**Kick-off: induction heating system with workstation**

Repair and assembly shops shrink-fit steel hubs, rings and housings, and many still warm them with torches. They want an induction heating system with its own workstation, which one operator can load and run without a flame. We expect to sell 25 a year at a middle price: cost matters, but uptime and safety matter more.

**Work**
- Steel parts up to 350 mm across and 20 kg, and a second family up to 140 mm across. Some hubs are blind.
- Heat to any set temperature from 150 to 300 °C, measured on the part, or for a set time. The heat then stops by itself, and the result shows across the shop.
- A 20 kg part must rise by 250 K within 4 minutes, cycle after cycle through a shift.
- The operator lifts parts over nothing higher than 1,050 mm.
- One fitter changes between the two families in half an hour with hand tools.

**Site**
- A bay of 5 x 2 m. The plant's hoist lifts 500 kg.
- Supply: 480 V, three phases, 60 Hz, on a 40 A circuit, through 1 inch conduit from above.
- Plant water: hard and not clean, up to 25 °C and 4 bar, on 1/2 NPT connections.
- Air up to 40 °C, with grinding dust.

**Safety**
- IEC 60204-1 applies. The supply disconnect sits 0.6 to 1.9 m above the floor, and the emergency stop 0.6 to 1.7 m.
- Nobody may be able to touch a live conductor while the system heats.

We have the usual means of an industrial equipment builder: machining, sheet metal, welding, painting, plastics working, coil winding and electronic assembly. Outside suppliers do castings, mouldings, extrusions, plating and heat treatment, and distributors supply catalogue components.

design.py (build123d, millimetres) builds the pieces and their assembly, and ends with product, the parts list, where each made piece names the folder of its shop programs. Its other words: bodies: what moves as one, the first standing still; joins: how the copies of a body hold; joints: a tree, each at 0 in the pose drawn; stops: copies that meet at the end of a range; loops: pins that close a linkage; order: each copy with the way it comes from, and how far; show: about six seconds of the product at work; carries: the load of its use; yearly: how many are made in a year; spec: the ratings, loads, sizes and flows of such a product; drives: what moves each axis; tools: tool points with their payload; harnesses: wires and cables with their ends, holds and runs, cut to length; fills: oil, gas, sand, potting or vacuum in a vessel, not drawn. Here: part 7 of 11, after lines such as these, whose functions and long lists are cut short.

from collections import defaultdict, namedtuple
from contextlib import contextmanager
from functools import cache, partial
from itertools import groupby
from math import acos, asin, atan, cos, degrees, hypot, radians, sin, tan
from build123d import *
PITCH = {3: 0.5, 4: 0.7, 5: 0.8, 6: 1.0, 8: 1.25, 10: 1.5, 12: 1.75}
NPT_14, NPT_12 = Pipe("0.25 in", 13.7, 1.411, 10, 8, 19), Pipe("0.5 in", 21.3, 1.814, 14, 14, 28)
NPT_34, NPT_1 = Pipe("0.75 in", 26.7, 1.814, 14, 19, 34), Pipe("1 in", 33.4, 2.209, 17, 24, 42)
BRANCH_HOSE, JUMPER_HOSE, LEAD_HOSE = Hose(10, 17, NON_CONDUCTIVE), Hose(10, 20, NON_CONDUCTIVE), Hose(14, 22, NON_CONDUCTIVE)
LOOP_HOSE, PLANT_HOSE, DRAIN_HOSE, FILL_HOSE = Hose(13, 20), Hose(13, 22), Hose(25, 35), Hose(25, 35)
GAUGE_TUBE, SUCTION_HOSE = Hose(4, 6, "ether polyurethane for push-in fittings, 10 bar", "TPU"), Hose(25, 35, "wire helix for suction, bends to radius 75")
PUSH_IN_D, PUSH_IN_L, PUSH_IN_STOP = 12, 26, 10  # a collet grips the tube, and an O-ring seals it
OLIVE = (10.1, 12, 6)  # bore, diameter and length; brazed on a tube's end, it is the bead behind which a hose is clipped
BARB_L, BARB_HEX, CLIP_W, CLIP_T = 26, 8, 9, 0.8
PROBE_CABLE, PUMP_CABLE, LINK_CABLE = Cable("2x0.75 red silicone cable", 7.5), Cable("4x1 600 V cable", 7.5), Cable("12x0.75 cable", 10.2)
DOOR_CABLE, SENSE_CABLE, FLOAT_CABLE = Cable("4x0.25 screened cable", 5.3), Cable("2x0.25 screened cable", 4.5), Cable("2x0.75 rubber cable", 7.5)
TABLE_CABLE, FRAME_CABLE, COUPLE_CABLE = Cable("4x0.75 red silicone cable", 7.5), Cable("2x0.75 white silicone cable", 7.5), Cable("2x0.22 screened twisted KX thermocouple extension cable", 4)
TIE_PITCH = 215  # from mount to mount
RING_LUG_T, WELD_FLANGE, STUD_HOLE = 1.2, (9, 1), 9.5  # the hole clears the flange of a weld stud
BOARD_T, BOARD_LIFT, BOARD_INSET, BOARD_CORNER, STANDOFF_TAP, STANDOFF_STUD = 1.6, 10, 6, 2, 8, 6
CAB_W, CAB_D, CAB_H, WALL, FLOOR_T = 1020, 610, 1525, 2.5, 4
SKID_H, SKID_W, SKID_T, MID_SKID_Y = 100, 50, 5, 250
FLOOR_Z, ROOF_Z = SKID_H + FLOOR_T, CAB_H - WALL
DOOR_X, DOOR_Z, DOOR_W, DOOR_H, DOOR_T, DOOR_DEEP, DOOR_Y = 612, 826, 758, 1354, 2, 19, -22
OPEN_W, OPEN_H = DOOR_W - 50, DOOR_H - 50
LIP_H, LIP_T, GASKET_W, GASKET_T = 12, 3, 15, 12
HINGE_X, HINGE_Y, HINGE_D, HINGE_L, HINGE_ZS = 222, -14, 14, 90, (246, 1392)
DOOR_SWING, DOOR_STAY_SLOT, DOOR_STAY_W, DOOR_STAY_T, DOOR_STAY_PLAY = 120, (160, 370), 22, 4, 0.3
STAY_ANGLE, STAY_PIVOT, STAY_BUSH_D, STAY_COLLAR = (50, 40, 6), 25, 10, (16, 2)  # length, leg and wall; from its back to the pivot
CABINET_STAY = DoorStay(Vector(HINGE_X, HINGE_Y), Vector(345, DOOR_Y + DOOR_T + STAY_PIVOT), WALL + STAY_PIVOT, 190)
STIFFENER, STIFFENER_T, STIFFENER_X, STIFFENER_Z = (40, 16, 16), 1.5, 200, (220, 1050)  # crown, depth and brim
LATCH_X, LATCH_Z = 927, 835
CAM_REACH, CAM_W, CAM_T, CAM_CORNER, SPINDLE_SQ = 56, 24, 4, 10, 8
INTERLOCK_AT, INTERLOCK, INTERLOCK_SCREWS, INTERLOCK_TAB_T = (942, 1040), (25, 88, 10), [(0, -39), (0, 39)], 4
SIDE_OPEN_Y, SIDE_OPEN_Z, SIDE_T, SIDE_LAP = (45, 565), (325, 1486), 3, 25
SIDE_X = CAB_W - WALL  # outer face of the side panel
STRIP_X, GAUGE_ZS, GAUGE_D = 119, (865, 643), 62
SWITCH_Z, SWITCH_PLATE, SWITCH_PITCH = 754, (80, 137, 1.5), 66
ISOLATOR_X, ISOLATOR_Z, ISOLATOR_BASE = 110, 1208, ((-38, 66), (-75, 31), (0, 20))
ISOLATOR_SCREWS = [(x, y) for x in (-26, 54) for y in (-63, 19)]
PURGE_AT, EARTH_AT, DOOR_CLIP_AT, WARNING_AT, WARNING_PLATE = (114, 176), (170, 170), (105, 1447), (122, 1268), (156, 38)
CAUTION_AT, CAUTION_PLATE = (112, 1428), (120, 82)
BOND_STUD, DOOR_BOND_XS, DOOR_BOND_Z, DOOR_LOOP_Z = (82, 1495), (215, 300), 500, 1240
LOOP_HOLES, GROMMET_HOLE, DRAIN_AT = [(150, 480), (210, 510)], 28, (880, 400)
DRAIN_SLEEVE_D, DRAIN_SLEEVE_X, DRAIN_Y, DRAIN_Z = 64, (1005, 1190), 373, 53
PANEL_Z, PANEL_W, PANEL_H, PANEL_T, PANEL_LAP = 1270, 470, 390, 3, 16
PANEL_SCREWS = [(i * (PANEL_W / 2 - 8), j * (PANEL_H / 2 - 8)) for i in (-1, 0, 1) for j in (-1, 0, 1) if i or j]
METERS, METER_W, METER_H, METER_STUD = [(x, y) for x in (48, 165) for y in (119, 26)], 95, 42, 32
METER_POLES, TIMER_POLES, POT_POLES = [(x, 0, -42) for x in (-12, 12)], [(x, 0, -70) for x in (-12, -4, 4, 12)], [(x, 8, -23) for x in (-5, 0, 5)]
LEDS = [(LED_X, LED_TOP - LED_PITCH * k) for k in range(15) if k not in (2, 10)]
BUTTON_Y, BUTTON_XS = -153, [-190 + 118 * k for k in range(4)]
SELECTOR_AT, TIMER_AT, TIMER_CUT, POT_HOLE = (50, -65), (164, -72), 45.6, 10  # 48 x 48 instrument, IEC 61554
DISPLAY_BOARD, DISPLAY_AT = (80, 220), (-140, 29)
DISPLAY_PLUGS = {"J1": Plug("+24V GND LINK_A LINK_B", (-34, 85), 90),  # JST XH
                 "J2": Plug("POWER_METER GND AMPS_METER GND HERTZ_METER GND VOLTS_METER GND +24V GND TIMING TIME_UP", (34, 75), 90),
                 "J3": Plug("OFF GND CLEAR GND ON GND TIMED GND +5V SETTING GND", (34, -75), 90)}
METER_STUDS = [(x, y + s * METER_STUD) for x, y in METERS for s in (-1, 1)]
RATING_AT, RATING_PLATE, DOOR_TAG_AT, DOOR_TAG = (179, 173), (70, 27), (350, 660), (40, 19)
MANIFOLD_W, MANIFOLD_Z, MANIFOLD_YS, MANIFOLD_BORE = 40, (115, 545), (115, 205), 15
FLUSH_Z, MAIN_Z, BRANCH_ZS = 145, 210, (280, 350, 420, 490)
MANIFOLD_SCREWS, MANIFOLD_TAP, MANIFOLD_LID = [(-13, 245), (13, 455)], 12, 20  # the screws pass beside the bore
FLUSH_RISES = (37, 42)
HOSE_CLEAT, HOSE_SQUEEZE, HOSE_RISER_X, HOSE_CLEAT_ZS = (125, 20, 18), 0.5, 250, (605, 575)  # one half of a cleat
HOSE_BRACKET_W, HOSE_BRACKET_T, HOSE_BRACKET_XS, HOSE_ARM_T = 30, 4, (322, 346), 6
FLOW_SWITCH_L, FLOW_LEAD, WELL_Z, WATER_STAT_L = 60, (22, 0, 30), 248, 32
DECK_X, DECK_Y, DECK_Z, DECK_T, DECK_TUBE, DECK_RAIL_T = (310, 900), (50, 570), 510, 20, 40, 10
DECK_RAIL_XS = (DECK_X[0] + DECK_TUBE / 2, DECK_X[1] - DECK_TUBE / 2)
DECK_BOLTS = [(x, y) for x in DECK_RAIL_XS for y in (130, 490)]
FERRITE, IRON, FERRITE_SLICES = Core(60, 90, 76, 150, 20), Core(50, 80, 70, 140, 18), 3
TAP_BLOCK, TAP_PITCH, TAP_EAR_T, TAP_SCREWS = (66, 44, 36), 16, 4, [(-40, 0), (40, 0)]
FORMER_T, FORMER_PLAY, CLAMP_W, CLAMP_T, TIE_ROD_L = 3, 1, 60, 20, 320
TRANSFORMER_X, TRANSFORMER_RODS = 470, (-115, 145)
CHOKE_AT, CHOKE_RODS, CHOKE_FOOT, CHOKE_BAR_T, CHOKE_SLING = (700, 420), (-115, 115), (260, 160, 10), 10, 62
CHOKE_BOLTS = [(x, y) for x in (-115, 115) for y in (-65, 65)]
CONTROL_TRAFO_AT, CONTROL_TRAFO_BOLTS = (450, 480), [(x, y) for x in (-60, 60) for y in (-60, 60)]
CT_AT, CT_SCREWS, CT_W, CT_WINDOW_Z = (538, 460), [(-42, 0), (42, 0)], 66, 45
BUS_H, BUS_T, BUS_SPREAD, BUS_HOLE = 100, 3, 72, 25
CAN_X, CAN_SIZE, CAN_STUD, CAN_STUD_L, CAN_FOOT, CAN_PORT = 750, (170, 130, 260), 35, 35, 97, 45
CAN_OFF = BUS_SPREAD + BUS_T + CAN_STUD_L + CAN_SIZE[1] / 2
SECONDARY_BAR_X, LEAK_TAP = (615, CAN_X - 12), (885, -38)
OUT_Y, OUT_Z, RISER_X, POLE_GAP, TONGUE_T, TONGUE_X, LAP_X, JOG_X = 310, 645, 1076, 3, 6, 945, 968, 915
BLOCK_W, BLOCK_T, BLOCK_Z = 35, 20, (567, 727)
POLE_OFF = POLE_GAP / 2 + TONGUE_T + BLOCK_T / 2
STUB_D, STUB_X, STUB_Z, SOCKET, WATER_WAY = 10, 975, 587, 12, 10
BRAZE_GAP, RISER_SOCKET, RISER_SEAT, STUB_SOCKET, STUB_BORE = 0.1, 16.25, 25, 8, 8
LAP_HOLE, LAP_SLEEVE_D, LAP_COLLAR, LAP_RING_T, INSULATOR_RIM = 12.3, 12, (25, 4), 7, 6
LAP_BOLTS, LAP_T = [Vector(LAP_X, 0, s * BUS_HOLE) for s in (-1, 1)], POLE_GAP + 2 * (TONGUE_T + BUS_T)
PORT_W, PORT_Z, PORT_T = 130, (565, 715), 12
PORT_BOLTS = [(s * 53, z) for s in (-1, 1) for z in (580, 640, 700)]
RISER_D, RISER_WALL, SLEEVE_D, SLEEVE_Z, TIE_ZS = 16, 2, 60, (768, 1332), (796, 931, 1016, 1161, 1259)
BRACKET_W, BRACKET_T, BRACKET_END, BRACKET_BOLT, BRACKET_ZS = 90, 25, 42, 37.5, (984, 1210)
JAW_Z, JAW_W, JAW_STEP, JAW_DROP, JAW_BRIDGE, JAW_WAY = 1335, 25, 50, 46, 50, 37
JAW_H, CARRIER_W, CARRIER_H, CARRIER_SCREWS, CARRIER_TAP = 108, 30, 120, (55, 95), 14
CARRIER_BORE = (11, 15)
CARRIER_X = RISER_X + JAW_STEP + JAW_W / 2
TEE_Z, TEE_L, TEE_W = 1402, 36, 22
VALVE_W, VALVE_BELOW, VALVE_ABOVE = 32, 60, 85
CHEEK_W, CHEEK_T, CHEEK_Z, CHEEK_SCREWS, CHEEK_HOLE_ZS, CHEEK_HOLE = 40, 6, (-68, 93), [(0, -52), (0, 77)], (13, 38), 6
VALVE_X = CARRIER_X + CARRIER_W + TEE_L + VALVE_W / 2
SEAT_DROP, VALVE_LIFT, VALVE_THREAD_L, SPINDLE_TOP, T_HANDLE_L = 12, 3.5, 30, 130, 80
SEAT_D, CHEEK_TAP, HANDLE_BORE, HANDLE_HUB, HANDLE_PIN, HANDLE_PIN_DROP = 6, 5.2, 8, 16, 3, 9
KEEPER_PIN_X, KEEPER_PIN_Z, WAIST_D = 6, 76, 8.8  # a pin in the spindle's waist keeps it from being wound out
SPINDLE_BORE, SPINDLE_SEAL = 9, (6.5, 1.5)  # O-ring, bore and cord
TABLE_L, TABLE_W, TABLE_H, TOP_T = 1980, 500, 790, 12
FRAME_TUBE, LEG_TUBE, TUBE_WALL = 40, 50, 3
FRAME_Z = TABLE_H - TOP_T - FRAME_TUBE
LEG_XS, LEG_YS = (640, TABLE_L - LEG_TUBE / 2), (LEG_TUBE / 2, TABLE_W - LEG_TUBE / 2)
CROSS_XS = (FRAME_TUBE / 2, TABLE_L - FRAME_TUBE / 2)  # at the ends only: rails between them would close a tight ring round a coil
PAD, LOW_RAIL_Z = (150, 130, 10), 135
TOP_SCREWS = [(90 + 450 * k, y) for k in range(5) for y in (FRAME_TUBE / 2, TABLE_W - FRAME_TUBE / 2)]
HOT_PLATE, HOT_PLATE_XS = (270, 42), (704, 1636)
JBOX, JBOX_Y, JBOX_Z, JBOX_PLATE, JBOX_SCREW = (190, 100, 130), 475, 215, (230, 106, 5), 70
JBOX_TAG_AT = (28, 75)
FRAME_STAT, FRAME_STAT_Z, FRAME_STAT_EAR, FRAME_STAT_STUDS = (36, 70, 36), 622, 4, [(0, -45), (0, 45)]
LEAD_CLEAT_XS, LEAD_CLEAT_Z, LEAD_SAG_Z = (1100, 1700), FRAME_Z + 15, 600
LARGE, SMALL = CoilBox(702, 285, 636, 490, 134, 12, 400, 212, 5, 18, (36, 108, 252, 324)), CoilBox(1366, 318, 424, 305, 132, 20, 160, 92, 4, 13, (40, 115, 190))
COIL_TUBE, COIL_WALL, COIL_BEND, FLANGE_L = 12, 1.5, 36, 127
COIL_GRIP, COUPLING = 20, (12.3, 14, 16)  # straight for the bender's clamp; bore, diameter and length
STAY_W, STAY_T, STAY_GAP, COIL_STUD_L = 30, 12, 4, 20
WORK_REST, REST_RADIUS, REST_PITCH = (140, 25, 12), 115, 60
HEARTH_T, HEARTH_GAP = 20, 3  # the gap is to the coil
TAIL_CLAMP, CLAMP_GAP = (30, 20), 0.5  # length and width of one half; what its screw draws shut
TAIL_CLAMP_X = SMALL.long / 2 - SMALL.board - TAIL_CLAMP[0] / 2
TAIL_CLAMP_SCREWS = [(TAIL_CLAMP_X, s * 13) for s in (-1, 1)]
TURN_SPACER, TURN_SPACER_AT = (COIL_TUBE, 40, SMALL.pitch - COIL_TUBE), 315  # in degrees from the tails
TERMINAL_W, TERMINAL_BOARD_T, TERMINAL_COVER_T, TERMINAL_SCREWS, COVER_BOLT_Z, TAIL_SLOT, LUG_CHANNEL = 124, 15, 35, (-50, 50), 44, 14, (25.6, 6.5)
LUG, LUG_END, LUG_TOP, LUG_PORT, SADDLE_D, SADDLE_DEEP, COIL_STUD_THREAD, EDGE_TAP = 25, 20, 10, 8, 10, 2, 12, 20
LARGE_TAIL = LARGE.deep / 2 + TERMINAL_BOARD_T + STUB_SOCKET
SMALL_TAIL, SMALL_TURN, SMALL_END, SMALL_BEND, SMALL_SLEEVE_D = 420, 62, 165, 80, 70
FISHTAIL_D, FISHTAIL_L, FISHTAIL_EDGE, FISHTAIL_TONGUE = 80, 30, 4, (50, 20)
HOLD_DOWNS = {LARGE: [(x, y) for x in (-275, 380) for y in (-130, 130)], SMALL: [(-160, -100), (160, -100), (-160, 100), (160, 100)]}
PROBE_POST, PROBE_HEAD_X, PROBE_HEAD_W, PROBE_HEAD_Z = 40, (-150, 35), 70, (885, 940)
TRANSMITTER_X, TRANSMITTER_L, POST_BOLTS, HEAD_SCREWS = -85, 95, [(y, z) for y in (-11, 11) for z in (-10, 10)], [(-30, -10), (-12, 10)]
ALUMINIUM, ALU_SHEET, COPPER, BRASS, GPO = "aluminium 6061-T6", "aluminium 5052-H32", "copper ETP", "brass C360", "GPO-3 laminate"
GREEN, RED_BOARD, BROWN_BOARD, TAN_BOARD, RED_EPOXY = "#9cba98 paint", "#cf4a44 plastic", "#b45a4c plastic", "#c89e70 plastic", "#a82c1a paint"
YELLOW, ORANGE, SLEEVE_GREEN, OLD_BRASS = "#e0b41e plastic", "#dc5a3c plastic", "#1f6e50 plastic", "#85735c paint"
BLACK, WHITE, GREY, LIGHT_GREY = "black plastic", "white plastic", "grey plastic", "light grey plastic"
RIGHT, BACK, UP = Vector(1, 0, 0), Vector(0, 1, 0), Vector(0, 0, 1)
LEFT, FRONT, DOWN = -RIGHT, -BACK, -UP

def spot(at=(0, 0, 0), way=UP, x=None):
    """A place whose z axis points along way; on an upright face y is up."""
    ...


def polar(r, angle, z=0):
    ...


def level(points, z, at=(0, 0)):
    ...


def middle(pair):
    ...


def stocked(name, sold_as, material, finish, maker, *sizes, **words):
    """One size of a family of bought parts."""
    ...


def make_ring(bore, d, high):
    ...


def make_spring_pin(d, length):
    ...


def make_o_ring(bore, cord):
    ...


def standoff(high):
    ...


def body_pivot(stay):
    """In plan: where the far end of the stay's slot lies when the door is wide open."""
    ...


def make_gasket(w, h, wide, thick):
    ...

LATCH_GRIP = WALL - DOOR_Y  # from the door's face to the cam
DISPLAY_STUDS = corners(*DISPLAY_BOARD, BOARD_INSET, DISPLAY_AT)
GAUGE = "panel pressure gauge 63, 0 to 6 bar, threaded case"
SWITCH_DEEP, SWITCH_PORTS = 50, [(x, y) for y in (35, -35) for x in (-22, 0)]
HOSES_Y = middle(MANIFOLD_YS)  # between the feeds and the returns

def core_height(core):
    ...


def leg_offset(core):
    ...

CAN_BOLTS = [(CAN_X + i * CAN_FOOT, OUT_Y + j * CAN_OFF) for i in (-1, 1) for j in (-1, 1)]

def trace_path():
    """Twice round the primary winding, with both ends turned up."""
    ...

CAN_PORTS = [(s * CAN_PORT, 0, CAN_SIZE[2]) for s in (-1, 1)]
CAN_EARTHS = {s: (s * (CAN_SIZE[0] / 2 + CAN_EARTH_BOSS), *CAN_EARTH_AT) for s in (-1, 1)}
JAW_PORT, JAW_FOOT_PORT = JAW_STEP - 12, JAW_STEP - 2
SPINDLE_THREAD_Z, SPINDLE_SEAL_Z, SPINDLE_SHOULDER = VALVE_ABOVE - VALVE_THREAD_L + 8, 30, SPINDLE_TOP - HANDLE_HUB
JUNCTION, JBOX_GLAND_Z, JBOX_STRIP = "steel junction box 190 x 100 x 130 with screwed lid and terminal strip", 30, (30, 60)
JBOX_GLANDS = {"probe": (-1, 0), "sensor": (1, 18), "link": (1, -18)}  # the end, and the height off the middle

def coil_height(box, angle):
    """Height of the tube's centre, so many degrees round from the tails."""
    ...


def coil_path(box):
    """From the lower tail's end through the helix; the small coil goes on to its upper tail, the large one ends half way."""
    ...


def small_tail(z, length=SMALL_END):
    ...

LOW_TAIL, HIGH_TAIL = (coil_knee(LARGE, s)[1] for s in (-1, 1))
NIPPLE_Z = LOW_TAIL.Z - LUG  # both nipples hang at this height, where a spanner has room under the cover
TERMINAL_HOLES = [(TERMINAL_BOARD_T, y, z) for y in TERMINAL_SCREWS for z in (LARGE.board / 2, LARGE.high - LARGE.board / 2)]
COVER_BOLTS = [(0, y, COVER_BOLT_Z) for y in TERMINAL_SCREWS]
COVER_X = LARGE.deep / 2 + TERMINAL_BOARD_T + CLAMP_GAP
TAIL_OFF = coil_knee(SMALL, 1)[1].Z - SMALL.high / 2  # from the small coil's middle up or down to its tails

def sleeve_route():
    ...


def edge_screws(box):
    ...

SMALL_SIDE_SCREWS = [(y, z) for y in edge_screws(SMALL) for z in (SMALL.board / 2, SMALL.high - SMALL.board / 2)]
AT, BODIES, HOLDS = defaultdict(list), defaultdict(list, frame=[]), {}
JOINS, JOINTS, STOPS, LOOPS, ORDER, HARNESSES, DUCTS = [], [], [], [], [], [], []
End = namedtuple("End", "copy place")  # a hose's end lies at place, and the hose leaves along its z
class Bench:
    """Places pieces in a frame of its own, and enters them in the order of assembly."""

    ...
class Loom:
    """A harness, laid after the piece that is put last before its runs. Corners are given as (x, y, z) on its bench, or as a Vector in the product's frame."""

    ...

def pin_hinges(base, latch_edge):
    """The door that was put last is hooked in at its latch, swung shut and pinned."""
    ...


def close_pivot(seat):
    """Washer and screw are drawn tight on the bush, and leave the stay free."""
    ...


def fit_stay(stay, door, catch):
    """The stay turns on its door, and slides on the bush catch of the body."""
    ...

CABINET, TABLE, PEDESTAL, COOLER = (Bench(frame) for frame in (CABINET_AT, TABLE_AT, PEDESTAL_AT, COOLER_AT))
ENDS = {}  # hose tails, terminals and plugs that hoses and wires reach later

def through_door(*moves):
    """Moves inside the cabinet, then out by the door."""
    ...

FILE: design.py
def fit_magnetics():
    c = CABINET
    choke, base = c.on((*CHOKE_AT, FLOOR_Z)), CHOKE_FOOT[2]
    top = base + core_height(IRON) + 2
    with c.group("choke", through_door(UP * 80)):
        foot = choke.fit("Choke foot")
        core = choke.fit("Choke core", (0, 0, base), glue=foot)
        for s in (-1, 1):
            former = choke.fit("Choke former", (s * leg_offset(IRON), 0, base + IRON.leg), glue=core)
            choke.fit("Choke winding", (s * leg_offset(IRON), 0, base + IRON.leg), glue=former)
        gaps = choke.fit_all("Choke gap", [(s * leg_offset(IRON), 0, base + core_height(IRON) / 2) for s in (-1, 1)], UP, glue=core)
        choke.fit("Choke core", spot((0, 0, top), DOWN), glue=gaps)
        choke.fit("Choke clamp", (0, 0, top))
        choke.screws("ROD", 8, TIE_ROD_L, [(x, 0, TIE_ROD_L + 1) for x in CHOKE_RODS], UP, brass=True)
        choke.nuts(8, choke.washers(8, [(x, 0, top + CHOKE_BAR_T) for x in CHOKE_RODS], UP), UP, brass=True)
    with c.reached_by(through_door(UP * 315)):
        choke.screws("ISO4762", 8, 30, choke.washers(8, level(CHOKE_BOLTS, base), UP), UP)
        c.fit("Control transformer", (*CONTROL_TRAFO_AT, FLOOR_Z))
        c.nuts(6, c.washers(6, level(CONTROL_TRAFO_BOLTS, FLOOR_Z + 3, CONTROL_TRAFO_AT), UP), UP)

    trafo, leg, top = c.on((TRANSFORMER_X, OUT_Y, DECK_Z)), (leg_offset(FERRITE), 0, FERRITE.leg), core_height(FERRITE)
    with c.group("heat station", through_door(UP * 5)):
        deck = c.fit("Deck", (0, 0, DECK_Z))
        slices = [BACK * (FERRITE.deep * ((k + 0.5) / FERRITE_SLICES - 0.5)) for k in range(FERRITE_SLICES)]
        cores = [trafo.fit("Transformer core", at, glue=deck) for at in slices]
        former = trafo.fit("Transformer former", leg, glue=cores[1])
        trafo.fit("Primary winding", leg, glue=former)
        for s in (-1, 1):
            can = c.on(Location((CAN_X, OUT_Y + s * CAN_OFF, DECK_Z), (0, 0, 90 + 90 * s)))
            body = can.fit("Tuning capacitor")
            can.fit("Capacitor studs", way=None)
            ENDS["can", s] = [can.on(p).tail(NPT_14, BRANCH_HOSE) for p in CAN_PORTS][::-s]
            case = can.on(spot(CAN_EARTHS[-s], LEFT * s))
            case.screws("ISO4762", 6, 12, [(0, 0, RING_LUG_T)], UP)
            ENDS["can bond", s] = case.lugs(body, 6, [(0, 0, 0)], FRONT, "PE")
        c.screws("ISO4762", 8, 30, c.washers(8, level(CAN_BOLTS, DECK_Z + 4), UP), UP)
        with c.group("secondary", UP):
            secondary = c.on((TRANSFORMER_X, OUT_Y, OUT_Z))
            tube = secondary.fit("Secondary tube")
            for s, mouth in ((-1, trace_path()[-1] @ 1), (1, trace_path()[0] @ 0)):
                c.fit("Secondary bar", (0, OUT_Y + s * (BUS_SPREAD + BUS_T / 2), OUT_Z), FRONT * s, solder=tube)
                ENDS["secondary", s] = bead(End(tube, secondary.frame * Pos(mouth + DOWN * BARB_L)))
        for s in (-1, 1):
            c.screws("ISO4017", 10, 20, c.washers(10, [(CAN_X - CAN_STUD, OUT_Y + s * BUS_SPREAD, OUT_Z + k * BUS_HOLE) for k in (-1, 1)], FRONT * s), FRONT * s, brass=True)
        for at, core in zip(slices, cores):
            trafo.fit("Transformer core", spot(at + UP * top, DOWN), glue=core)
        trafo.fit("Transformer clamp", (0, 0, top))
        trafo.screws("ROD", 8, TIE_ROD_L, [(x, 0, TIE_ROD_L - DECK_T + 1) for x in TRANSFORMER_RODS], UP, brass=True)
        trafo.nuts(8, trafo.washers(8, [(x, 0, top + CLAMP_T) for x in TRANSFORMER_RODS], UP), UP, brass=True)
        ENDS["taps"] = taps = trafo.on(spot((leg_offset(FERRITE), -FERRITE.deep / 2, top + CLAMP_T / 2), FRONT))
        taps.fit("Tap block")
        taps.screws("ISO7045", 5, 16, level(TAP_SCREWS, TAP_EAR_T), UP)
        HOLDS["deck"] = c.tie_mounts(3, level([(390, 412), (580, 412), (820, 403)], DECK_Z), UP, RIGHT, deck)
        c.fit("Current transformer", (*CT_AT, DECK_Z))
        c.screws("ISO7045", 5, 16, level(CT_SCREWS, DECK_Z + 5, CT_AT), UP)
    c.screws("ISO4762", 8, 30, c.washers(8, level(DECK_BOLTS, DECK_Z), UP), UP)
    for s, name in ((-1, "Front"), (1, "Rear")):
        lug, stud = ENDS["can bond", s], ENDS["leg bond", s]
        over = Vector(DECK_X[1] + 20, stud.at.Y, lug.ahead(42).Z)
        Loom(f"{name} capacitor bond", c).run(lug, lug.ahead(42), over, over + DOWN * 40, stud.ahead(35), stud, bend=15, dressed=True).chain(PE="6 mm2 600 V green-yellow")


def flare_nipple(bench, on):
    """Gives the bench, on which a lead will end."""
    bench.fit("Flare nipple", solder=on)
    return bench


def bead(end):
    Bench(end.place).fit("Olive", (0, 0, BARB_L - OLIVE[2]), solder=end.copy)
    return end


def fit_output():
    c, side = CABINET, CABINET.on(spot((SIDE_X, OUT_Y, 0), RIGHT))
    side.fit("Port plate")
    side.screws("ISO4762", 6, 25, side.wide_washers(level(PORT_BOLTS, PORT_T), UP), UP, brass=True)
    with c.reached_by(through_door(LEFT * 50)):
        side.nuts(6, level(PORT_BOLTS, -SIDE_T), DOWN, brass=True)
    for z in BRACKET_ZS:
        c.fit("Riser bracket", (RISER_X, OUT_Y, z), RIGHT)
    with c.group("riser", RIGHT):
        insulator = c.fit("Pole insulator", (0, OUT_Y, OUT_Z))
        for s, name in ((-1, "Front jaw"), (1, "Rear jaw")):
            y = OUT_Y + s * POLE_OFF
            with c.group(name.replace("jaw", "pole").lower(), BACK * s):  # silver brazed by torch
                output = c.fit("Output block", (RISER_X, y, 0))
                c.fit("Output tongue", (0, OUT_Y + s * (POLE_GAP + TONGUE_T) / 2, OUT_Z), FRONT * s, solder=output, glue=insulator)
                stub = c.fit("Water stub", spot((STUB_X, y, STUB_Z), RIGHT), LEFT, solder=output)
                ENDS["stub", s] = bead(End(stub, spot((STUB_X + BARB_L, y, STUB_Z), LEFT, UP * s)))
                ENDS["output", s] = flare_nipple(c.on(spot((RISER_X, y, BLOCK_Z[0]), DOWN, LEFT * s)), output)
                tube = c.fit("Riser tube", (RISER_X, y, BLOCK_Z[1] - RISER_SEAT), glue=output)  # with epoxy, after brazing
                c.fit(name, (RISER_X, y, JAW_Z), glue=tube)
                c.on(spot((CARRIER_X, y, JAW_Z + JAW_WAY), RIGHT)).plug(NPT_14)
        c.fit("Pole cover", (RISER_X, OUT_Y, 0), RIGHT * 40, glue=["Output block-1", "Output block-2"])
        c.fit("Valve carrier", (CARRIER_X, OUT_Y, JAW_Z), RIGHT)
        c.screws("ISO4762", 6, 25, [(CARRIER_X + CARRIER_W - CARRIER_BORE[1], OUT_Y + s * POLE_OFF, JAW_Z + z) for s in (-1, 1) for z in CARRIER_SCREWS], RIGHT, brass=True)
        sleeve = c.fit("Riser sleeve", (RISER_X, OUT_Y, 0), "wound", glue=["Riser tube-1", "Riser tube-2"])  # a bead of adhesive down each tube keeps it from slipping
        for z in TIE_ZS:
            c.tie(SLEEVE_D, Location((RISER_X, OUT_Y, z), (0, 0, -40)), sleeve)
    for z in BRACKET_ZS:
        c.fit("Bracket cap", (RISER_X, OUT_Y, z), RIGHT)
        side.screws("ISO4017", 6, 120, side.wide_washers([(s * BRACKET_BOLT, z, RISER_X + BRACKET_END - SIDE_X) for s in (-1, 1)], UP), UP, brass=True)
        side.nuts(6, [(s * BRACKET_BOLT, z, -SIDE_T) for s in (-1, 1)], DOWN, brass=True)
    for s in (1, -1):
        c.fit("Link bar", spot((0, OUT_Y, OUT_Z), UP * s), through_door(UP * 230, LEFT * 40))
        with c.reached_by(through_door(UP * 240, LEFT * 40)):
            c.screws("ISO4017", 10, 20, c.washers(10, [(CAN_X + CAN_STUD, OUT_Y + s * BUS_SPREAD, OUT_Z + k * BUS_HOLE) for k in (-1, 1)], FRONT * s), FRONT * s, brass=True)
    lap, over, under = c.on((0, OUT_Y, OUT_Z)), LAP_T / 2 + LAP_COLLAR[1], LAP_T / 2 + LAP_RING_T
    with c.reached_by(through_door(UP * 240, LEFT * 40)):
        for name, way in (("Insulating bush", FRONT), ("Insulating ring", BACK)):
            lap.fit_all(name, [p + way * (LAP_T / 2) for p in LAP_BOLTS], way)
        lap.screws("ISO4017", 8, 50, lap.washers(8, [p + FRONT * over for p in LAP_BOLTS], FRONT), FRONT, brass=True)
        lap.nuts(8, lap.washers(8, [p + BACK * under for p in LAP_BOLTS], BACK), BACK, brass=True)
        # the monitor's direct current goes in on the coil's side of the capacitors, and reaches the other pole through leads and coil
        sense = lap.on(spot((LEAK_TAP[0], BUS_SPREAD + BUS_T, LEAK_TAP[1]), BACK))
        sense.screws("ISO7045", 5, 8, [(0, 0, RING_LUG_T)], UP)
        ENDS["leak"] = sense.lugs("Link bar-1", 5, [(0, 0, 0)], FRONT, "LEAK")

    # the bypass: front jaw, hose, tee, valve, hose, rear jaw
    c.fit("Head tee", spot((CARRIER_X + CARRIER_W, OUT_Y, TEE_Z), RIGHT), RIGHT)
    valve = c.on((VALVE_X, OUT_Y, TEE_Z))
    body = valve.fit("Bypass body", way=RIGHT)
    spindle = valve.joint("bypass valve", "screw", (0, 0, VALVE_ABOVE), DOWN, [0, 360 * VALVE_LIFT / PITCH[12]], pitch=PITCH[12])
    pin = stocked("Valve pin", "slotted spring pin ISO 8752 3 x 30, stainless", "stainless spring steel 301", "stainless", make_spring_pin, HANDLE_PIN, 30)
    with c.group("bypass spindle", UP):
        needle = spindle.fit("Bypass spindle")
        spindle.fit(stocked("Spindle seal", "ORING 6.5x1.5", "rubber EPDM", BLACK, make_o_ring, *SPINDLE_SEAL), (0, 0, SPINDLE_SEAL_Z), DOWN)
        handle = spindle.fit("Bypass handle", (0, 0, SPINDLE_TOP))
        spindle.fit_all(pin, [(-15, 0, SPINDLE_TOP - HANDLE_PIN_DROP)], RIGHT, press=[needle, handle])
    keeper, = valve.fit_all(pin, [(KEEPER_PIN_X, 15, KEEPER_PIN_Z)], FRONT * 35, press=body)
    STOPS.extend({"joint": "bypass valve", "at": at, "between": [needle, other]} for at, other in zip(JOINTS[-1]["range"], (keeper, body)))
    for way in (FRONT, BACK):
        valve.fit("Valve cheek", way * ((VALVE_W + CHEEK_T) / 2), way)
        valve.screws("ISO7045", 4, 10, [way * (VALVE_W / 2 + CHEEK_T) + (x, 0, z) for x, z in CHEEK_SCREWS], way)
    start = c.on(spot((RISER_X + JAW_PORT, OUT_Y - POLE_OFF - BLOCK_T / 2, JAW_Z + JAW_WAY), FRONT)).tail(NPT_14, JUMPER_HOSE, 240)
    end = c.on(spot((CARRIER_X + CARRIER_W + TEE_L / 2, OUT_Y - TEE_W / 2, TEE_Z), FRONT)).straight("Extension", NPT_14, 18, "nickel").tail(NPT_14, JUMPER_HOSE, 295)
    c.hose("Front jumper", JUMPER_HOSE, ORANGE, start, [75, (1088, 238, 1162), (1244, 240, 1162), 125], end)
    # two orifices hold it to 3.3 L/min, too little to keep the flow switch closed by itself
    start = valve.on(spot((0, 0, -VALVE_BELOW), DOWN)).tail(NPT_14, JUMPER_HOSE, orifice=True)
    end = c.on(spot((RISER_X + JAW_FOOT_PORT, OUT_Y + POLE_OFF, JAW_Z - JAW_DROP), DOWN, LEFT)).tail(NPT_14, JUMPER_HOSE, orifice=True)
    c.hose("Rear jumper", JUMPER_HOSE, ORANGE, start, [112, 60], end)


def fit_strip():
    front = CABINET.on(spot(way=FRONT))
    switch = front.on((STRIP_X, SWITCH_Z, 0))
    behind_strip = through_door(RIGHT * 220)
    with CABINET.reached_by(behind_strip):
        body = switch.fit("Pressure switch", (0, 0, -WALL), DOWN)
    switch.fit("Switch plate")
    switch.panel_nuts(12, 1, [(0, s * SWITCH_PITCH / 2, SWITCH_PLATE[2]) for s in (-1, 1)], UP)
    ports = [End(body, switch.frame * spot(p, DOWN)) for p in level(SWITCH_PORTS, -WALL - SWITCH_DEEP - PUSH_IN_STOP)]
    ENDS["pressure switch"] = ports[::2]
    for turn, z, end in zip((0, 180), GAUGE_ZS, ports[1::2]):
        gauge = front.on((STRIP_X, z, 0))
        case = gauge.fit("Gauge case")
        gauge.fit("Gauge dial", way=None, press=case)
        gauge.fit(stocked("Gauge glass", GAUGE, "acrylic", "clear", make_ring, 0, 56, 1.5), (0, 0, 5), None, press=case)
        with CABINET.reached_by(behind_strip):
            gauge.panel_nuts(GAUGE_D, 1.5, [(0, 0, -WALL)], DOWN * 60)
        CABINET.on(Rotation(0, turn, 0)).hose("Gauge tube", GAUGE_TUBE, WHITE, End(case, gauge.frame * spot((0, 0, -28 - PUSH_IN_STOP), DOWN)), [82, 60], end)
    isolator = front.on((ISOLATOR_X, ISOLATOR_Z, 0))
    base = isolator.fit("Disconnect base")
    handle = isolator.joint("disconnect", "hinge", (0, 0, 10), DOWN, [0, 90])
    JOINTS[-1]["holds_by"] = [base, handle.fit("Disconnect handle", way=None)]
    handle.fit("Disconnect shaft", way=None)
    front.screws("ISO7045", 4, 10, [(*DOOR_CLIP_AT, 0)], UP)
    with CABINET.reached_by(through_door(UP * 80, RIGHT * 220)):
        isolator.screws("ISO7045", 5, 12, level(ISOLATOR_SCREWS, -WALL), DOWN)
    with CABINET.reached_by(behind_strip):
        HOLDS["strip"] = front.cable_clip(DOOR_CABLE, (*DOOR_CLIP_AT, -WALL), DOWN, RIGHT, screw=False)
        front.nuts(4, [(*DOOR_CLIP_AT, -WALL - 2)], DOWN, brass=True)
    front.blank_plate("Warning plate", WARNING_PLATE, "#e0283c plastic", (*WARNING_AT, 0), UP, "Cabinet shell-1")
    CABINET.blank_plate("Caution plate", CAUTION_PLATE, "#d8cc4c plastic", (SIDE_X, *CAUTION_AT), RIGHT, "Side panel-1")


@contextmanager
def cleated(at, way, *way_out, screw_further=()):
    """The two hoses that are laid meanwhile are squeezed in a cleat, whose screw comes along way."""
    along = way.cross(BACK)
    CABINET.fit("Hose cleat", spot(at, -way, along), through_door(*way_out))
    yield
    CABINET.fit("Hose cleat", spot(at, way, along), through_door(*way_out))
    with CABINET.reached_by(through_door(*way_out, *screw_further)):
        CABINET.screws("ISO4762", 6, 55, CABINET.wide_washers([Vector(at) + way * HOSE_CLEAT[2]], way), way)

def pipe_cabinet():
    c, x, face, taps, tops = CABINET, WALL + MANIFOLD_W / 2, WALL + MANIFOLD_W, [], []
    for y in MANIFOLD_YS[::-1]:
        with c.group(f"manifold at {y}", through_door(UP * 70, RIGHT * 260)):
            c.fit("Manifold", (x, y, 0))
            c.on(spot((x, y, MANIFOLD_Z[0]), DOWN)).plug(NPT_12)
        c.screws("ISO4762", 6, 12, [(0, y + off, z) for off, z in MANIFOLD_SCREWS], LEFT)
    for y, name in zip(MANIFOLD_YS, ("supply", "return")):
        with c.reached_by(through_door(RIGHT * 95, FRONT * (y - 27), RIGHT * 225)):
            ENDS[name] = c.on(spot((face, y, MAIN_Z), RIGHT)).tail(NPT_12, LOOP_HOSE)
            ports = [c.on(spot((face, y, z), RIGHT)) for z in BRANCH_ZS]
            for k in (0, 1) if name == "return" else ():
                ENDS["flow switch", k] = partial(ports[k].poles, ports[k].fit("Flow switch"), "lead", [FLOW_LEAD], RIGHT)
                ports[k] = ports[k].on((0, 0, FLOW_SWITCH_L))
            ports[0] = ports[0].ball_valve(f"coil {name} valve", NPT_14, 90, stands_open=True)
            well = c.on(spot((face, y, WELL_Z), RIGHT))
            if name == "supply":
                ENDS["water thermostat"] = partial(well.poles, well.fit("Water thermostat"), "lead", [UP * WATER_STAT_L], UP)
            else:
                well.plug(NPT_14)
            # orifices in the three short branches keep 1.9 bar between the manifolds, which drives 8 L/min through leads and coil
            taps.append([each.tail(NPT_14, BRANCH_HOSE, orifice=name == "supply" and k > 0) for k, each in enumerate(ports)])
        with c.reached_by(through_door(DOWN * 15, RIGHT * 260)):
            tops.append(End(c.fit("Push-in fitting", (x, y, MANIFOLD_Z[1])), Pos(x, y, MANIFOLD_Z[1] + PUSH_IN_STOP)))
    (feed, back), (ys, yr) = taps, MANIFOLD_YS
    c.hose("Supply sense tube", GAUGE_TUBE, WHITE, tops[0], [80, (60, 130, 700), 75], ENDS["pressure switch"][0])
    c.hose("Return sense tube", GAUGE_TUBE, WHITE, tops[1], [70, (97, 170, 660), 100], ENDS["pressure switch"][1])
    beside = HOSE_CLEAT[2] + HOSE_BRACKET_T / 2
    with c.reached_by(through_door(RIGHT * 20)):
        c.fit("Hose bracket", (0, HOSES_Y, 0))
        c.screws("ISO7045", 5, 16, [(at, HOSES_Y, DECK_Z + HOSE_BRACKET_T) for at in HOSE_BRACKET_XS], UP)
    with cleated((DECK_RAIL_XS[0], HOSES_Y, BRANCH_ZS[0]), UP, UP * 30, RIGHT * 50):
        c.hose("Output feed", BRANCH_HOSE, SLEEVE_GREEN, feed[0], [696, (916, 292, 300), 85], ENDS["stub", -1])
        c.hose("Output return", BRANCH_HOSE, SLEEVE_GREEN, back[0], [586, (916, 335, 270), 85], ENDS["stub", 1])
    x = HOSE_RISER_X - beside
    with cleated((x, HOSES_Y, HOSE_CLEAT_ZS[0]), LEFT, LEFT * 10, BACK * 130, RIGHT * 110, screw_further=[RIGHT * 20]):
        for name, tap, y, top, end in (("feed", feed[2], ys, 1000, 1), ("return", back[2], yr, 950, 0)):
            c.hose(f"Chill plate {name}", BRANCH_HOSE, SLEEVE_GREEN, tap, [(x, y, BRANCH_ZS[2]), (x, y, top), 120], ENDS["chill plate"][end])
    x = HOSE_RISER_X + beside  # front capacitor, secondary turn and rear capacitor are in series
    with cleated((x, HOSES_Y, HOSE_CLEAT_ZS[1]), RIGHT, RIGHT * 12):
        for name, tap, y, s in (("feed", feed[1], ys, -1), ("return", back[1], yr, 1)):
            c.hose(f"Capacitor {name}", BRANCH_HOSE, SLEEVE_GREEN, tap, [(x, y, BRANCH_ZS[1]), (x, y, 880), 102], ENDS["can", s][0])
    for s in (-1, 1):
        start, end = ENDS["secondary", s], ENDS["can", s][1]
        across = end.place.position - start.place.position
        Bench(spot(x=(across.X, across.Y, 0))).hose("Capacitor link", BRANCH_HOSE, SLEEVE_GREEN, start, [120 + across.Z, 120], end)
    for tap, end in zip((feed[3], back[3]), ENDS["air cooler"]):
        c.hose("Air cooler hose", BRANCH_HOSE, SLEEVE_GREEN, tap, [135, 177], end)

    # the two valved flushing ports outside the left wall
    near, far = (c.on(spot((WALL, y, FLUSH_Z), LEFT)).straight("Extension", NPT_34, 40).straight("Union", NPT_34, 70).elbow(NPT_34, rise) for y, rise in zip(MANIFOLD_YS, FLUSH_RISES))
    near = near.straight("Extension", NPT_34, 40).straight("Union", NPT_34, 70).straight("Extension", NPT_34, 40).ball_valve("supply flush valve", NPT_34, -20)
    c.hose("Flush hose", FILL_HOSE, YELLOW, near.tail(NPT_34, FILL_HOSE), [70])
    far.straight("Union", NPT_34, 70).straight("Extension", NPT_34, 40).straight("Extension", NPT_34, 40).ball_valve("return flush valve", NPT_34, -140)

    # the floor drain, which ends in a guard sleeve beside the cabinet
    drain = c.hose("Drain hose", DRAIN_HOSE, YELLOW, c.on(spot((*DRAIN_AT, SKID_H - NPT_34.grip - 5), DOWN)).tail(NPT_34, DRAIN_HOSE, 0),
                   [45, (DRAIN_SLEEVE_X[0] - 25, DRAIN_Y, DRAIN_Z), (DRAIN_SLEEVE_X[0], DRAIN_Y, DRAIN_Z), (DRAIN_SLEEVE_X[1] + 3, DRAIN_Y, DRAIN_Z)])
    c.fit("Drain sleeve", (DRAIN_SLEEVE_X[0], DRAIN_Y, 0), RIGHT, glue=drain)


def hang_door():
    d = CABINET.joint("door", "hinge", (HINGE_X, HINGE_Y, DOOR_Z), DOWN, [0, DOOR_SWING], after={"door handle": 90})
    face, p = d.on(spot((DOOR_X, DOOR_Y, DOOR_Z), FRONT)), d.on(spot((DOOR_X, DOOR_Y - PANEL_T, PANEL_Z), FRONT))
    sill = CABINET.on(body_pivot(CABINET_STAY) + UP * CABINET_STAY.seat)
    with d.group("door", [LEFT * 18.5, FRONT * 200]):
        door = face.fit("Door")
        p.fit_all("Clinch nut M4", level(PANEL_SCREWS, -PANEL_T - DOOR_T), DOWN, press=door)
        for z in HINGE_ZS:
            d.fit("Hinge leaf", (HINGE_X, HINGE_Y, z), LEFT, weld=door)
        for s in (-1, 1):
            d.fit("Door stiffener", (DOOR_X + s * STIFFENER_X, DOOR_Y + DOOR_T, 0), BACK, weld=door)
        d.fit("Stay angle", CABINET_STAY.on_door + (0, -STAY_PIVOT, CABINET_STAY.seat - STAY_ANGLE[2]), BACK, weld=door)
        ENDS["door bond"] = d.on(spot((DOOR_BOND_XS[1], DOOR_Y + DOOR_T, DOOR_BOND_Z), BACK)).earth_stud(door)
        face.fit(stocked("Door gasket", "self-adhesive foam strip 15 x 12", "foam", BLACK, make_gasket, OPEN_W + LIP_T, OPEN_H + LIP_T, GASKET_W, GASKET_T), (0, 0, -DOOR_T), DOWN, glue=door)
        face.blank_plate("Door tag", DOOR_TAG, "#59625a plastic", (*DOOR_TAG_AT, 0), UP, door)
        magnet = d.on(spot((INTERLOCK_AT[0], DOOR_Y + DOOR_T, INTERLOCK_AT[1]), BACK))
        magnet.clinch_studs(3, 10, level(INTERLOCK_SCREWS, -DOOR_T), DOWN, door)
        magnet.fit("Interlock magnet")
        magnet.nuts(3, level(INTERLOCK_SCREWS, INTERLOCK[2] / 2), UP)
        latch = d.on(spot((LATCH_X, DOOR_Y, LATCH_Z), FRONT))
        housing = latch.fit("Latch housing")
        handle = latch.joint("door handle", "hinge", (0, 0, 0), DOWN, [0, 90])
        JOINTS[-1]["holds_by"] = [housing, handle.fit("Latch handle", way=None)]
        latch.panel_nuts(22, 1.5, [(0, 0, -DOOR_T)], DOWN)
        handle.fit("Latch cam", (0, 0, -LATCH_GRIP - CAM_T), DOWN)
        handle.screws("ISO7045", 5, 12, handle.wide_washers([(0, 0, -LATCH_GRIP - CAM_T)], DOWN), DOWN)
        HOLDS["door"], = d.tie_mounts(DOOR_CABLE.d, [(330, DOOR_Y + DOOR_T, DOOR_LOOP_Z)], BACK, DOWN, door)
        fit_stay(CABINET_STAY, d, sill.fit("Stay bush"))
    pin_hinges("Door hinge base", (DOOR_X + OPEN_W / 2, WALL, LATCH_Z))
    with CABINET.reached_by(through_door(UP * (PANEL_Z - CABINET_STAY.seat))):
        close_pivot(sill)
    with p.group("instruments", UP * 100):
        fit_instruments(p)
    p.screws("ISO7045", 4, 10, level(PANEL_SCREWS, 0), UP)


def fit_instruments(p):
    plate = p.fit("Instrument plate")
    p.clinch_studs(3, 10, level([*METER_STUDS, *DISPLAY_STUDS], 0), UP, plate)
    for at in level(METERS, 0):
        case = p.fit("Meter case", at, DOWN)
        p.fit("Meter needle", at, None, press=case)
        p.fit("Meter glass", at, None, glue=case)
    p.nuts(3, level(METER_STUDS, -PANEL_T - 3), DOWN)
    p.nuts(4, [(x + u, y + v, z - RING_LUG_T) for x, y in METERS for u, v, z in METER_POLES], DOWN, brass=True)
    p.fit_all("Lamp lens", level(LEDS, 0), UP, press=plate)
    for k, at in enumerate(level(DISPLAY_STUDS, -PANEL_T - BOARD_LIFT)):
        p.fit(standoff(BOARD_LIFT), at, None if k else DOWN)
    seat = p.on((*DISPLAY_AT, -PANEL_T - BOARD_LIFT - BOARD_T))
    ENDS["display"] = seat.plugs(seat.fit("Display board", way=DOWN), DISPLAY_PLUGS, DOWN)
    p.nuts(3, level(DISPLAY_STUDS, -PANEL_T - BOARD_LIFT - BOARD_T), DOWN)
    p.fit("Timer", (*TIMER_AT, 0))
    p.fit("Timer display", (*TIMER_AT, 0), None)
    p.fit("Timer clip", (*TIMER_AT, 0), DOWN)
    for x, joint, cap in zip(BUTTON_XS, ("heat off", "fault reset", "heat on"), ("Red button", "Blue button", "Green button")):
        p.device(joint, cap, (x, BUTTON_Y), PANEL_T)
    p.device("timed heat", "Selector knob", SELECTOR_AT, PANEL_T)
    pot = p.on((BUTTON_XS[3], BUTTON_Y, 0))
    body = pot.fit("Power potentiometer", way=DOWN)
    pot.panel_nuts(9.5, 0.8, [(0, 0, 0)], UP)
    knob = pot.joint("power knob", "hinge", (0, 0, 0), DOWN, [0, 300])
    JOINTS[-1]["holds_by"] = [body, knob.fit("Power dial")]
    knob.fit("Power knob", way=None)
    p.blank_plate("Rating plate", RATING_PLATE, "#e4d8d4 plastic", (*RATING_AT, 0), UP, plate)
    wire_instruments(p)


def wire_instruments(p):
    plugs, row, deep = ENDS["display"], middle((METERS[0][1], METERS[1][1])), METER_POLES[0][2] - 2
    loom, nets = Loom("Meter wiring", p), iter(plugs["J2"].nets)
    meters = [p.on(spot((x, y, 0), DOWN)).lugs(f"Meter case-{k}", 4, [(u, v, -z) for u, v, z in METER_POLES], BACK if y > row else FRONT, f"{next(nets)} {next(nets)}") for k, (x, y) in enumerate(METERS, 1)]
    timer, edge = p.on((*TIMER_AT, 0)).poles("Timer-1", "ferrule", TIMER_POLES, DOWN, " ".join(nets)), PANEL_W / 2 - 25
    mount, = p.tie_mounts(6.5, [(-45, row, -PANEL_T)], DOWN, RIGHT, "Instrument plate-1")
    trunk = loom.comb((0, row, deep), LEFT, [*meters, [timer, timer.ahead(30), (edge, 0, -100), (edge, 40, deep)]])
    loom.run(*trunk, (0, row, deep), mount.ahead(20), mount, mount.ahead(-25), (-75, row + 15, -60), plugs["J2"].ahead(35), plugs["J2"], bend=12, dressed=True, cover="ties")
    loom.fan_out(plugs["J2"], *meters, timer)

    loom, row, deep = Loom("Button wiring", p), middle((BUTTON_Y, SELECTOR_AT[1])), -80
    off, *others = (ENDS[name](nets) for name, nets in (("heat off", "- - OFF GND"), ("fault reset", "CLEAR GND"), ("heat on", "ON GND"), ("timed heat", "TIMED GND")))
    others.append(p.on((BUTTON_XS[3], BUTTON_Y, 0)).poles("Power potentiometer-1", "solder", POT_POLES, DOWN, "+5V SETTING GND"))
    sides = [loom.comb((0, row, deep), way, ends) for way, ends in ((RIGHT, [off]), (LEFT, others))]
    rise = plugs["J3"].ahead(55)
    loom.run(*loom.comb(rise, BACK, sides), rise, plugs["J3"], dressed=True, cover="ties").fan_out(plugs["J3"], off, *others)


def weld_table():
    t, half, z = TABLE, LEG_TUBE / 2, FRAME_Z + FRAME_TUBE / 2
    legs = {(x, y): t.fit("Table leg", (x, y, PAD[2]), weld=t.fit("Foot pad", (x, y, 0))) for x in LEG_XS for y in LEG_YS}
    for y in LEG_YS:
        t.fit("Low rail", spot((LEG_XS[0] + half, y, LOW_RAIL_Z), RIGHT), weld=[legs[x, y] for x in LEG_XS])
    for x in LEG_XS:
        t.fit("Low cross rail", spot((x, LEG_TUBE, LOW_RAIL_Z), BACK), weld=[legs[x, y] for y in LEG_YS])
    rails = [t.fit("Top rail", (0, at, z), weld=[legs[x, y] for x in LEG_XS]) for at, y in zip((FRAME_TUBE / 2, TABLE_W - FRAME_TUBE / 2), LEG_YS)]
    t.fit_all("Cleat boss", [(x, TABLE_W, LEAD_CLEAT_Z) for x in LEAD_CLEAT_XS], BACK, weld=rails[1])  # they keep the leads' field off the rail
    crosses = [t.fit("Top cross rail", spot((x, FRAME_TUBE, z), BACK), weld=rails) for x in CROSS_XS]
    for rail, y in zip(rails, (FRAME_TUBE / 2, TABLE_W - FRAME_TUBE / 2)):
        t.fit_all("Rail end cap", [(0, y, z)], LEFT, weld=rail)
        t.fit_all("Rail end cap", [(TABLE_L, y, z)], RIGHT, weld=rail)
    braces = [t.fit(name, (0, TABLE_W / 2, 0), LEFT, weld=[legs[LEG_XS[0], y], crosses[0]]) for name, y in zip(("Front brace", "Rear brace"), LEG_YS)]
    t.fit("Brace tie", (0, TABLE_W / 2, 0), RIGHT, weld=braces)
    stat = t.on(spot((LEG_XS[0] + half, LEG_YS[1], FRAME_STAT_Z), RIGHT))
    stat.studs(6, 12, level(FRAME_STAT_STUDS, 0), UP, legs[LEG_XS[0], LEG_YS[1]], ALU_SHEET)
    HOLDS["table end"] = t.cable_clip(PROBE_CABLE, (CROSS_XS[0], TABLE_W / 2, FRAME_Z), DOWN, BACK)
    j = t.on(spot((LEG_XS[0] + half, JBOX_Y, JBOX_Z), RIGHT))
    j.fit("Junction plate", weld=legs[LEG_XS[0], LEG_YS[1]])
    j = j.on((0, 0, JBOX_PLATE[2]))
    j.fit("Junction box")
    j.blank_plate("Rating plate", RATING_PLATE, "#e4d8d4 plastic", (-JBOX[0] / 2, *JBOX_TAG_AT), LEFT, "Junction box-1", UP)
    with j.reached_by([UP * 2 * JBOX[2]]):
        j.screws("ISO7045", 5, 8, [(s * JBOX_SCREW, 0, 1.5) for s in (-1, 1)], UP)
    for name, (s, y) in JBOX_GLANDS.items():
        HOLDS["junction", name] = j.gland(PROBE_CABLE, (s * JBOX[0] / 2, y, JBOX_GLAND_Z), RIGHT * s, 1.5, [UP * 2 * JBOX[2]])
        ENDS["junction", name] = partial(j.poles, "Junction box-1", "ferrule", [(s * JBOX_STRIP[0] / 2, y, JBOX_GLAND_Z)], RIGHT * s)
    ENDS["frame thermostat"] = partial(stat.poles, stat.fit("Frame thermostat"), "lead", [(0, FRAME_STAT[1] / 2, 2 * FRAME_STAT[2] / 3)], BACK)
    stat.nuts(6, level(FRAME_STAT_STUDS, FRAME_STAT_EAR), UP)
    x, y = LEG_XS[1] - half, LEG_YS[1]
    HOLDS["table leg"] = t.tie_mounts(FRAME_CABLE.d, [(x, y, at) for at in range(255, 700, TIE_PITCH)], LEFT, UP, legs[LEG_XS[1], y])
    HOLDS["table rail"] = t.tie_mounts(FRAME_CABLE.d, [(at, y, FRAME_Z) for at in range(1845, 750, -TIE_PITCH)], DOWN, LEFT, rails[1])
    HOLDS["sensor"] = t.tie_mounts(PROBE_CABLE.d, [(CROSS_XS[0], 420, FRAME_Z)], DOWN, BACK, crosses[0]) + t.tie_mounts(PROBE_CABLE.d, [(130, y, FRAME_Z)], DOWN, RIGHT, rails[1])
    end = t.on((0, TABLE_W / 2, 0))  # the probe's post goes on before the top, while a spanner has room at its nuts
    end.fit("Probe post", way=LEFT)
    end.screws("ISO4762", 6, 90, [(-PROBE_POST, y, z + up) for y, up in POST_BOLTS], LEFT)
    end.nuts(6, [(FRAME_TUBE, y, z + up) for y, up in POST_BOLTS], RIGHT)
    t.fit("Table top", (0, 0, TABLE_H))
    t.screws("ISO10642", 5, 30, level(TOP_SCREWS, TABLE_H), UP, brass=True)
    for x in HOT_PLATE_XS:
        t.blank_plate("Heat warning plate", HOT_PLATE, "#ecd83c plastic", (x, 0, z), FRONT, rails[0])


def fit_coil(b, box, name, floor):
    """The coil with a brazed stud at each stay on every turn; b's x axis points along the tails."""
    rim = box.radius + COIL_TUBE / 2
    with b.group(name.lower(), UP):
        lower = upper = b.fit(f"{name} half" if box is LARGE else name)
        if box is LARGE:
            seam, way = coil_path(box)[-1] @ 1, coil_path(box)[-1] % 1
            coupling = b.fit(stocked("Coil coupling", "copper solder coupling 12 mm", "copper", RED_EPOXY, make_ring, *COUPLING), spot(seam - way * (COUPLING[2] / 2), way), way, solder=lower)
            upper = b.fit(f"{name} half", spot(UP * box.high, DOWN), way, solder=coupling)
            for s, half, kind, tail in ((-1, lower, "Coil lug", LOW_TAIL), (1, upper, "Long coil lug", HIGH_TAIL)):
                lug = b.fit(kind, (LARGE_TAIL, tail.Y, tail.Z), RIGHT, solder=half)
                ENDS["coil", s] = flare_nipple(b.on(spot((LARGE_TAIL + LUG_PORT, tail.Y, NIPPLE_Z), DOWN, BACK)), lug)
        else:
            plug = b.on(spot(small_tail(box.high / 2)[1], polar(1, SMALL_TURN)))
            halves = [plug.fit("Fishtail", Rotation(0, 0, a), solder=lower) for a in (0, 180)]
            for s, half in zip((1, -1), halves):
                flare_nipple(plug.on((0, s * TAIL_OFF, FISHTAIL_L - SOCKET)), half)
            plug.fit("Fishtail insulator", glue=halves)
            slope = Rotation(degrees(atan(box.pitch / (radians(360) * box.radius))), 0, 0)
            for k in range(box.turns - 1):
                between = polar(box.radius, TURN_SPACER_AT, coil_height(box, TURN_SPACER_AT + 360 * (k + 0.5)))
                b.fit("Turn spacer", Location(between, (0, 0, TURN_SPACER_AT)) * slope, polar(1, TURN_SPACER_AT), glue=lower)
        for a in box.stays:
            heights = [coil_height(box, a + 360 * k) for k in range(box.turns)]
            for k, z in enumerate(heights):
                b.fit("Coil stud", spot(polar(rim, a, z), polar(1, a)), None if k else polar(1, a), solder=lower if z < box.high / 2 else upper)
            b.fit(f"{name} stay", Location(polar(rim + STAY_GAP, a), (0, 0, a)), polar(1, a), glue=floor)
            b.fit_all("Cap nut M4", [polar(rim + STAY_GAP + STAY_T, a, z) for z in heights], polar(1, a))


def fit_coil_boxes():
    b, wall = TABLE.on((LARGE.x, LARGE.y, TABLE_H)), (LARGE.long - LARGE.board) / 2
    with b.group("large box", UP):
        floor = b.fit("Large box floor")
        bed = b.fit("Large hearth", (0, 0, LARGE.board), glue=floor)  # hearths are bedded in silicone, rests in refractory cement
        for a in (30, 150, 270):
            b.fit("Work rest", Location(polar(REST_RADIUS, a, LARGE.board + HEARTH_T), (0, 0, a)), glue=bed)
        b.fit("Large box side", Location((-wall, 0, 0), (0, 0, 180)))
        b.fit("Large box tan side", (wall, 0, 0))
        b.screws("ISO10642", 5, 30, [(s * wall, y, 0) for s in (-1, 1) for y in edge_screws(LARGE)], DOWN, brass=True)
    b.screws("ISO10642", 5, 30, level(HOLD_DOWNS[LARGE], LARGE.board), UP, brass=True)
    tails = b.on(Rotation(0, 0, 90))
    fit_coil(tails, LARGE, "Large coil", floor)
    b.fit("Large box top", (0, 0, LARGE.high - LARGE.board))
    for s in (-1, 1):
        b.screws("ISO10642", 5, 30, [(s * LARGE.long / 2, y, LARGE.high - LARGE.board / 2) for y in edge_screws(LARGE)], RIGHT * s, brass=True)

    board, cover = tails.on((LARGE.deep / 2, 0, 0)), tails.on((COVER_X, 0, 0))
    board.fit("Terminal board", way=FRONT * TERMINAL_W)
    board.screws("ISO10642", 5, 30, TERMINAL_HOLES, RIGHT, brass=True)
    cover.fit("Terminal cover", way=RIGHT, clamp=["Coil lug-1", "Long coil lug-1"])
    cover.on((TERMINAL_COVER_T, 0, 0)).screws("ISO4017", 8, 50, COVER_BOLTS, RIGHT, brass=True)
    b = TABLE.on((SMALL.x, SMALL.y, TABLE_H))
    with b.group("small box", UP):
        floor = b.fit("Small box floor")
        bed = b.fit("Small hearth", (0, 0, SMALL.board), glue=floor)
        b.fit_all("Work rest", [(0, s * REST_PITCH / 2, SMALL.board + HEARTH_T) for s in (-1, 1)], UP, glue=bed)
        fit_coil(b, SMALL, "Small coil", floor)
        for way in (FRONT, BACK):
            b.fit("Tail clamp", spot((TAIL_CLAMP_X, 0, 0), UP, way.cross(UP)), way)
        b.screws("ISO4017", 8, 50, [(TAIL_CLAMP_X, -TAIL_CLAMP[1], SMALL.high / 2)], FRONT, brass=True)
        b.nuts(8, [(TAIL_CLAMP_X, TAIL_CLAMP[1], SMALL.high / 2)], BACK, brass=True)
        b.screws("ISO10642", 5, 30, level(TAIL_CLAMP_SCREWS, 0), DOWN, brass=True)
        b.fit("Small box side", Location((-SMALL.long / 2, 0, 0), (0, 0, 180)))
        b.fit("Small box lead side", (SMALL.long / 2, 0, 0))
        for s in (-1, 1):
            b.screws("ISO10642", 5, 30, [(s * SMALL.long / 2, y, z) for y, z in SMALL_SIDE_SCREWS[::2]], RIGHT * s, brass=True)
    b.screws("ISO10642", 5, 30, level(HOLD_DOWNS[SMALL], SMALL.board), UP, brass=True)
    b.fit("Small box top", (0, 0, SMALL.high - SMALL.board))
    for s in (-1, 1):
        b.screws("ISO10642", 5, 30, [(s * SMALL.long / 2, y, z) for y, z in SMALL_SIDE_SCREWS[1::2]], RIGHT * s, brass=True)
    sleeve = b.fit("Coil sleeve", way="wound", clamp="Small coil-1")
    first, _, last = sleeve_route()
    for edge, share in ((first, 0.05), (first, 0.16), (last, 0.06), (last, 0.88)):
        b.tie(SMALL_SLEEVE_D, spot(edge @ share, edge % share), sleeve)
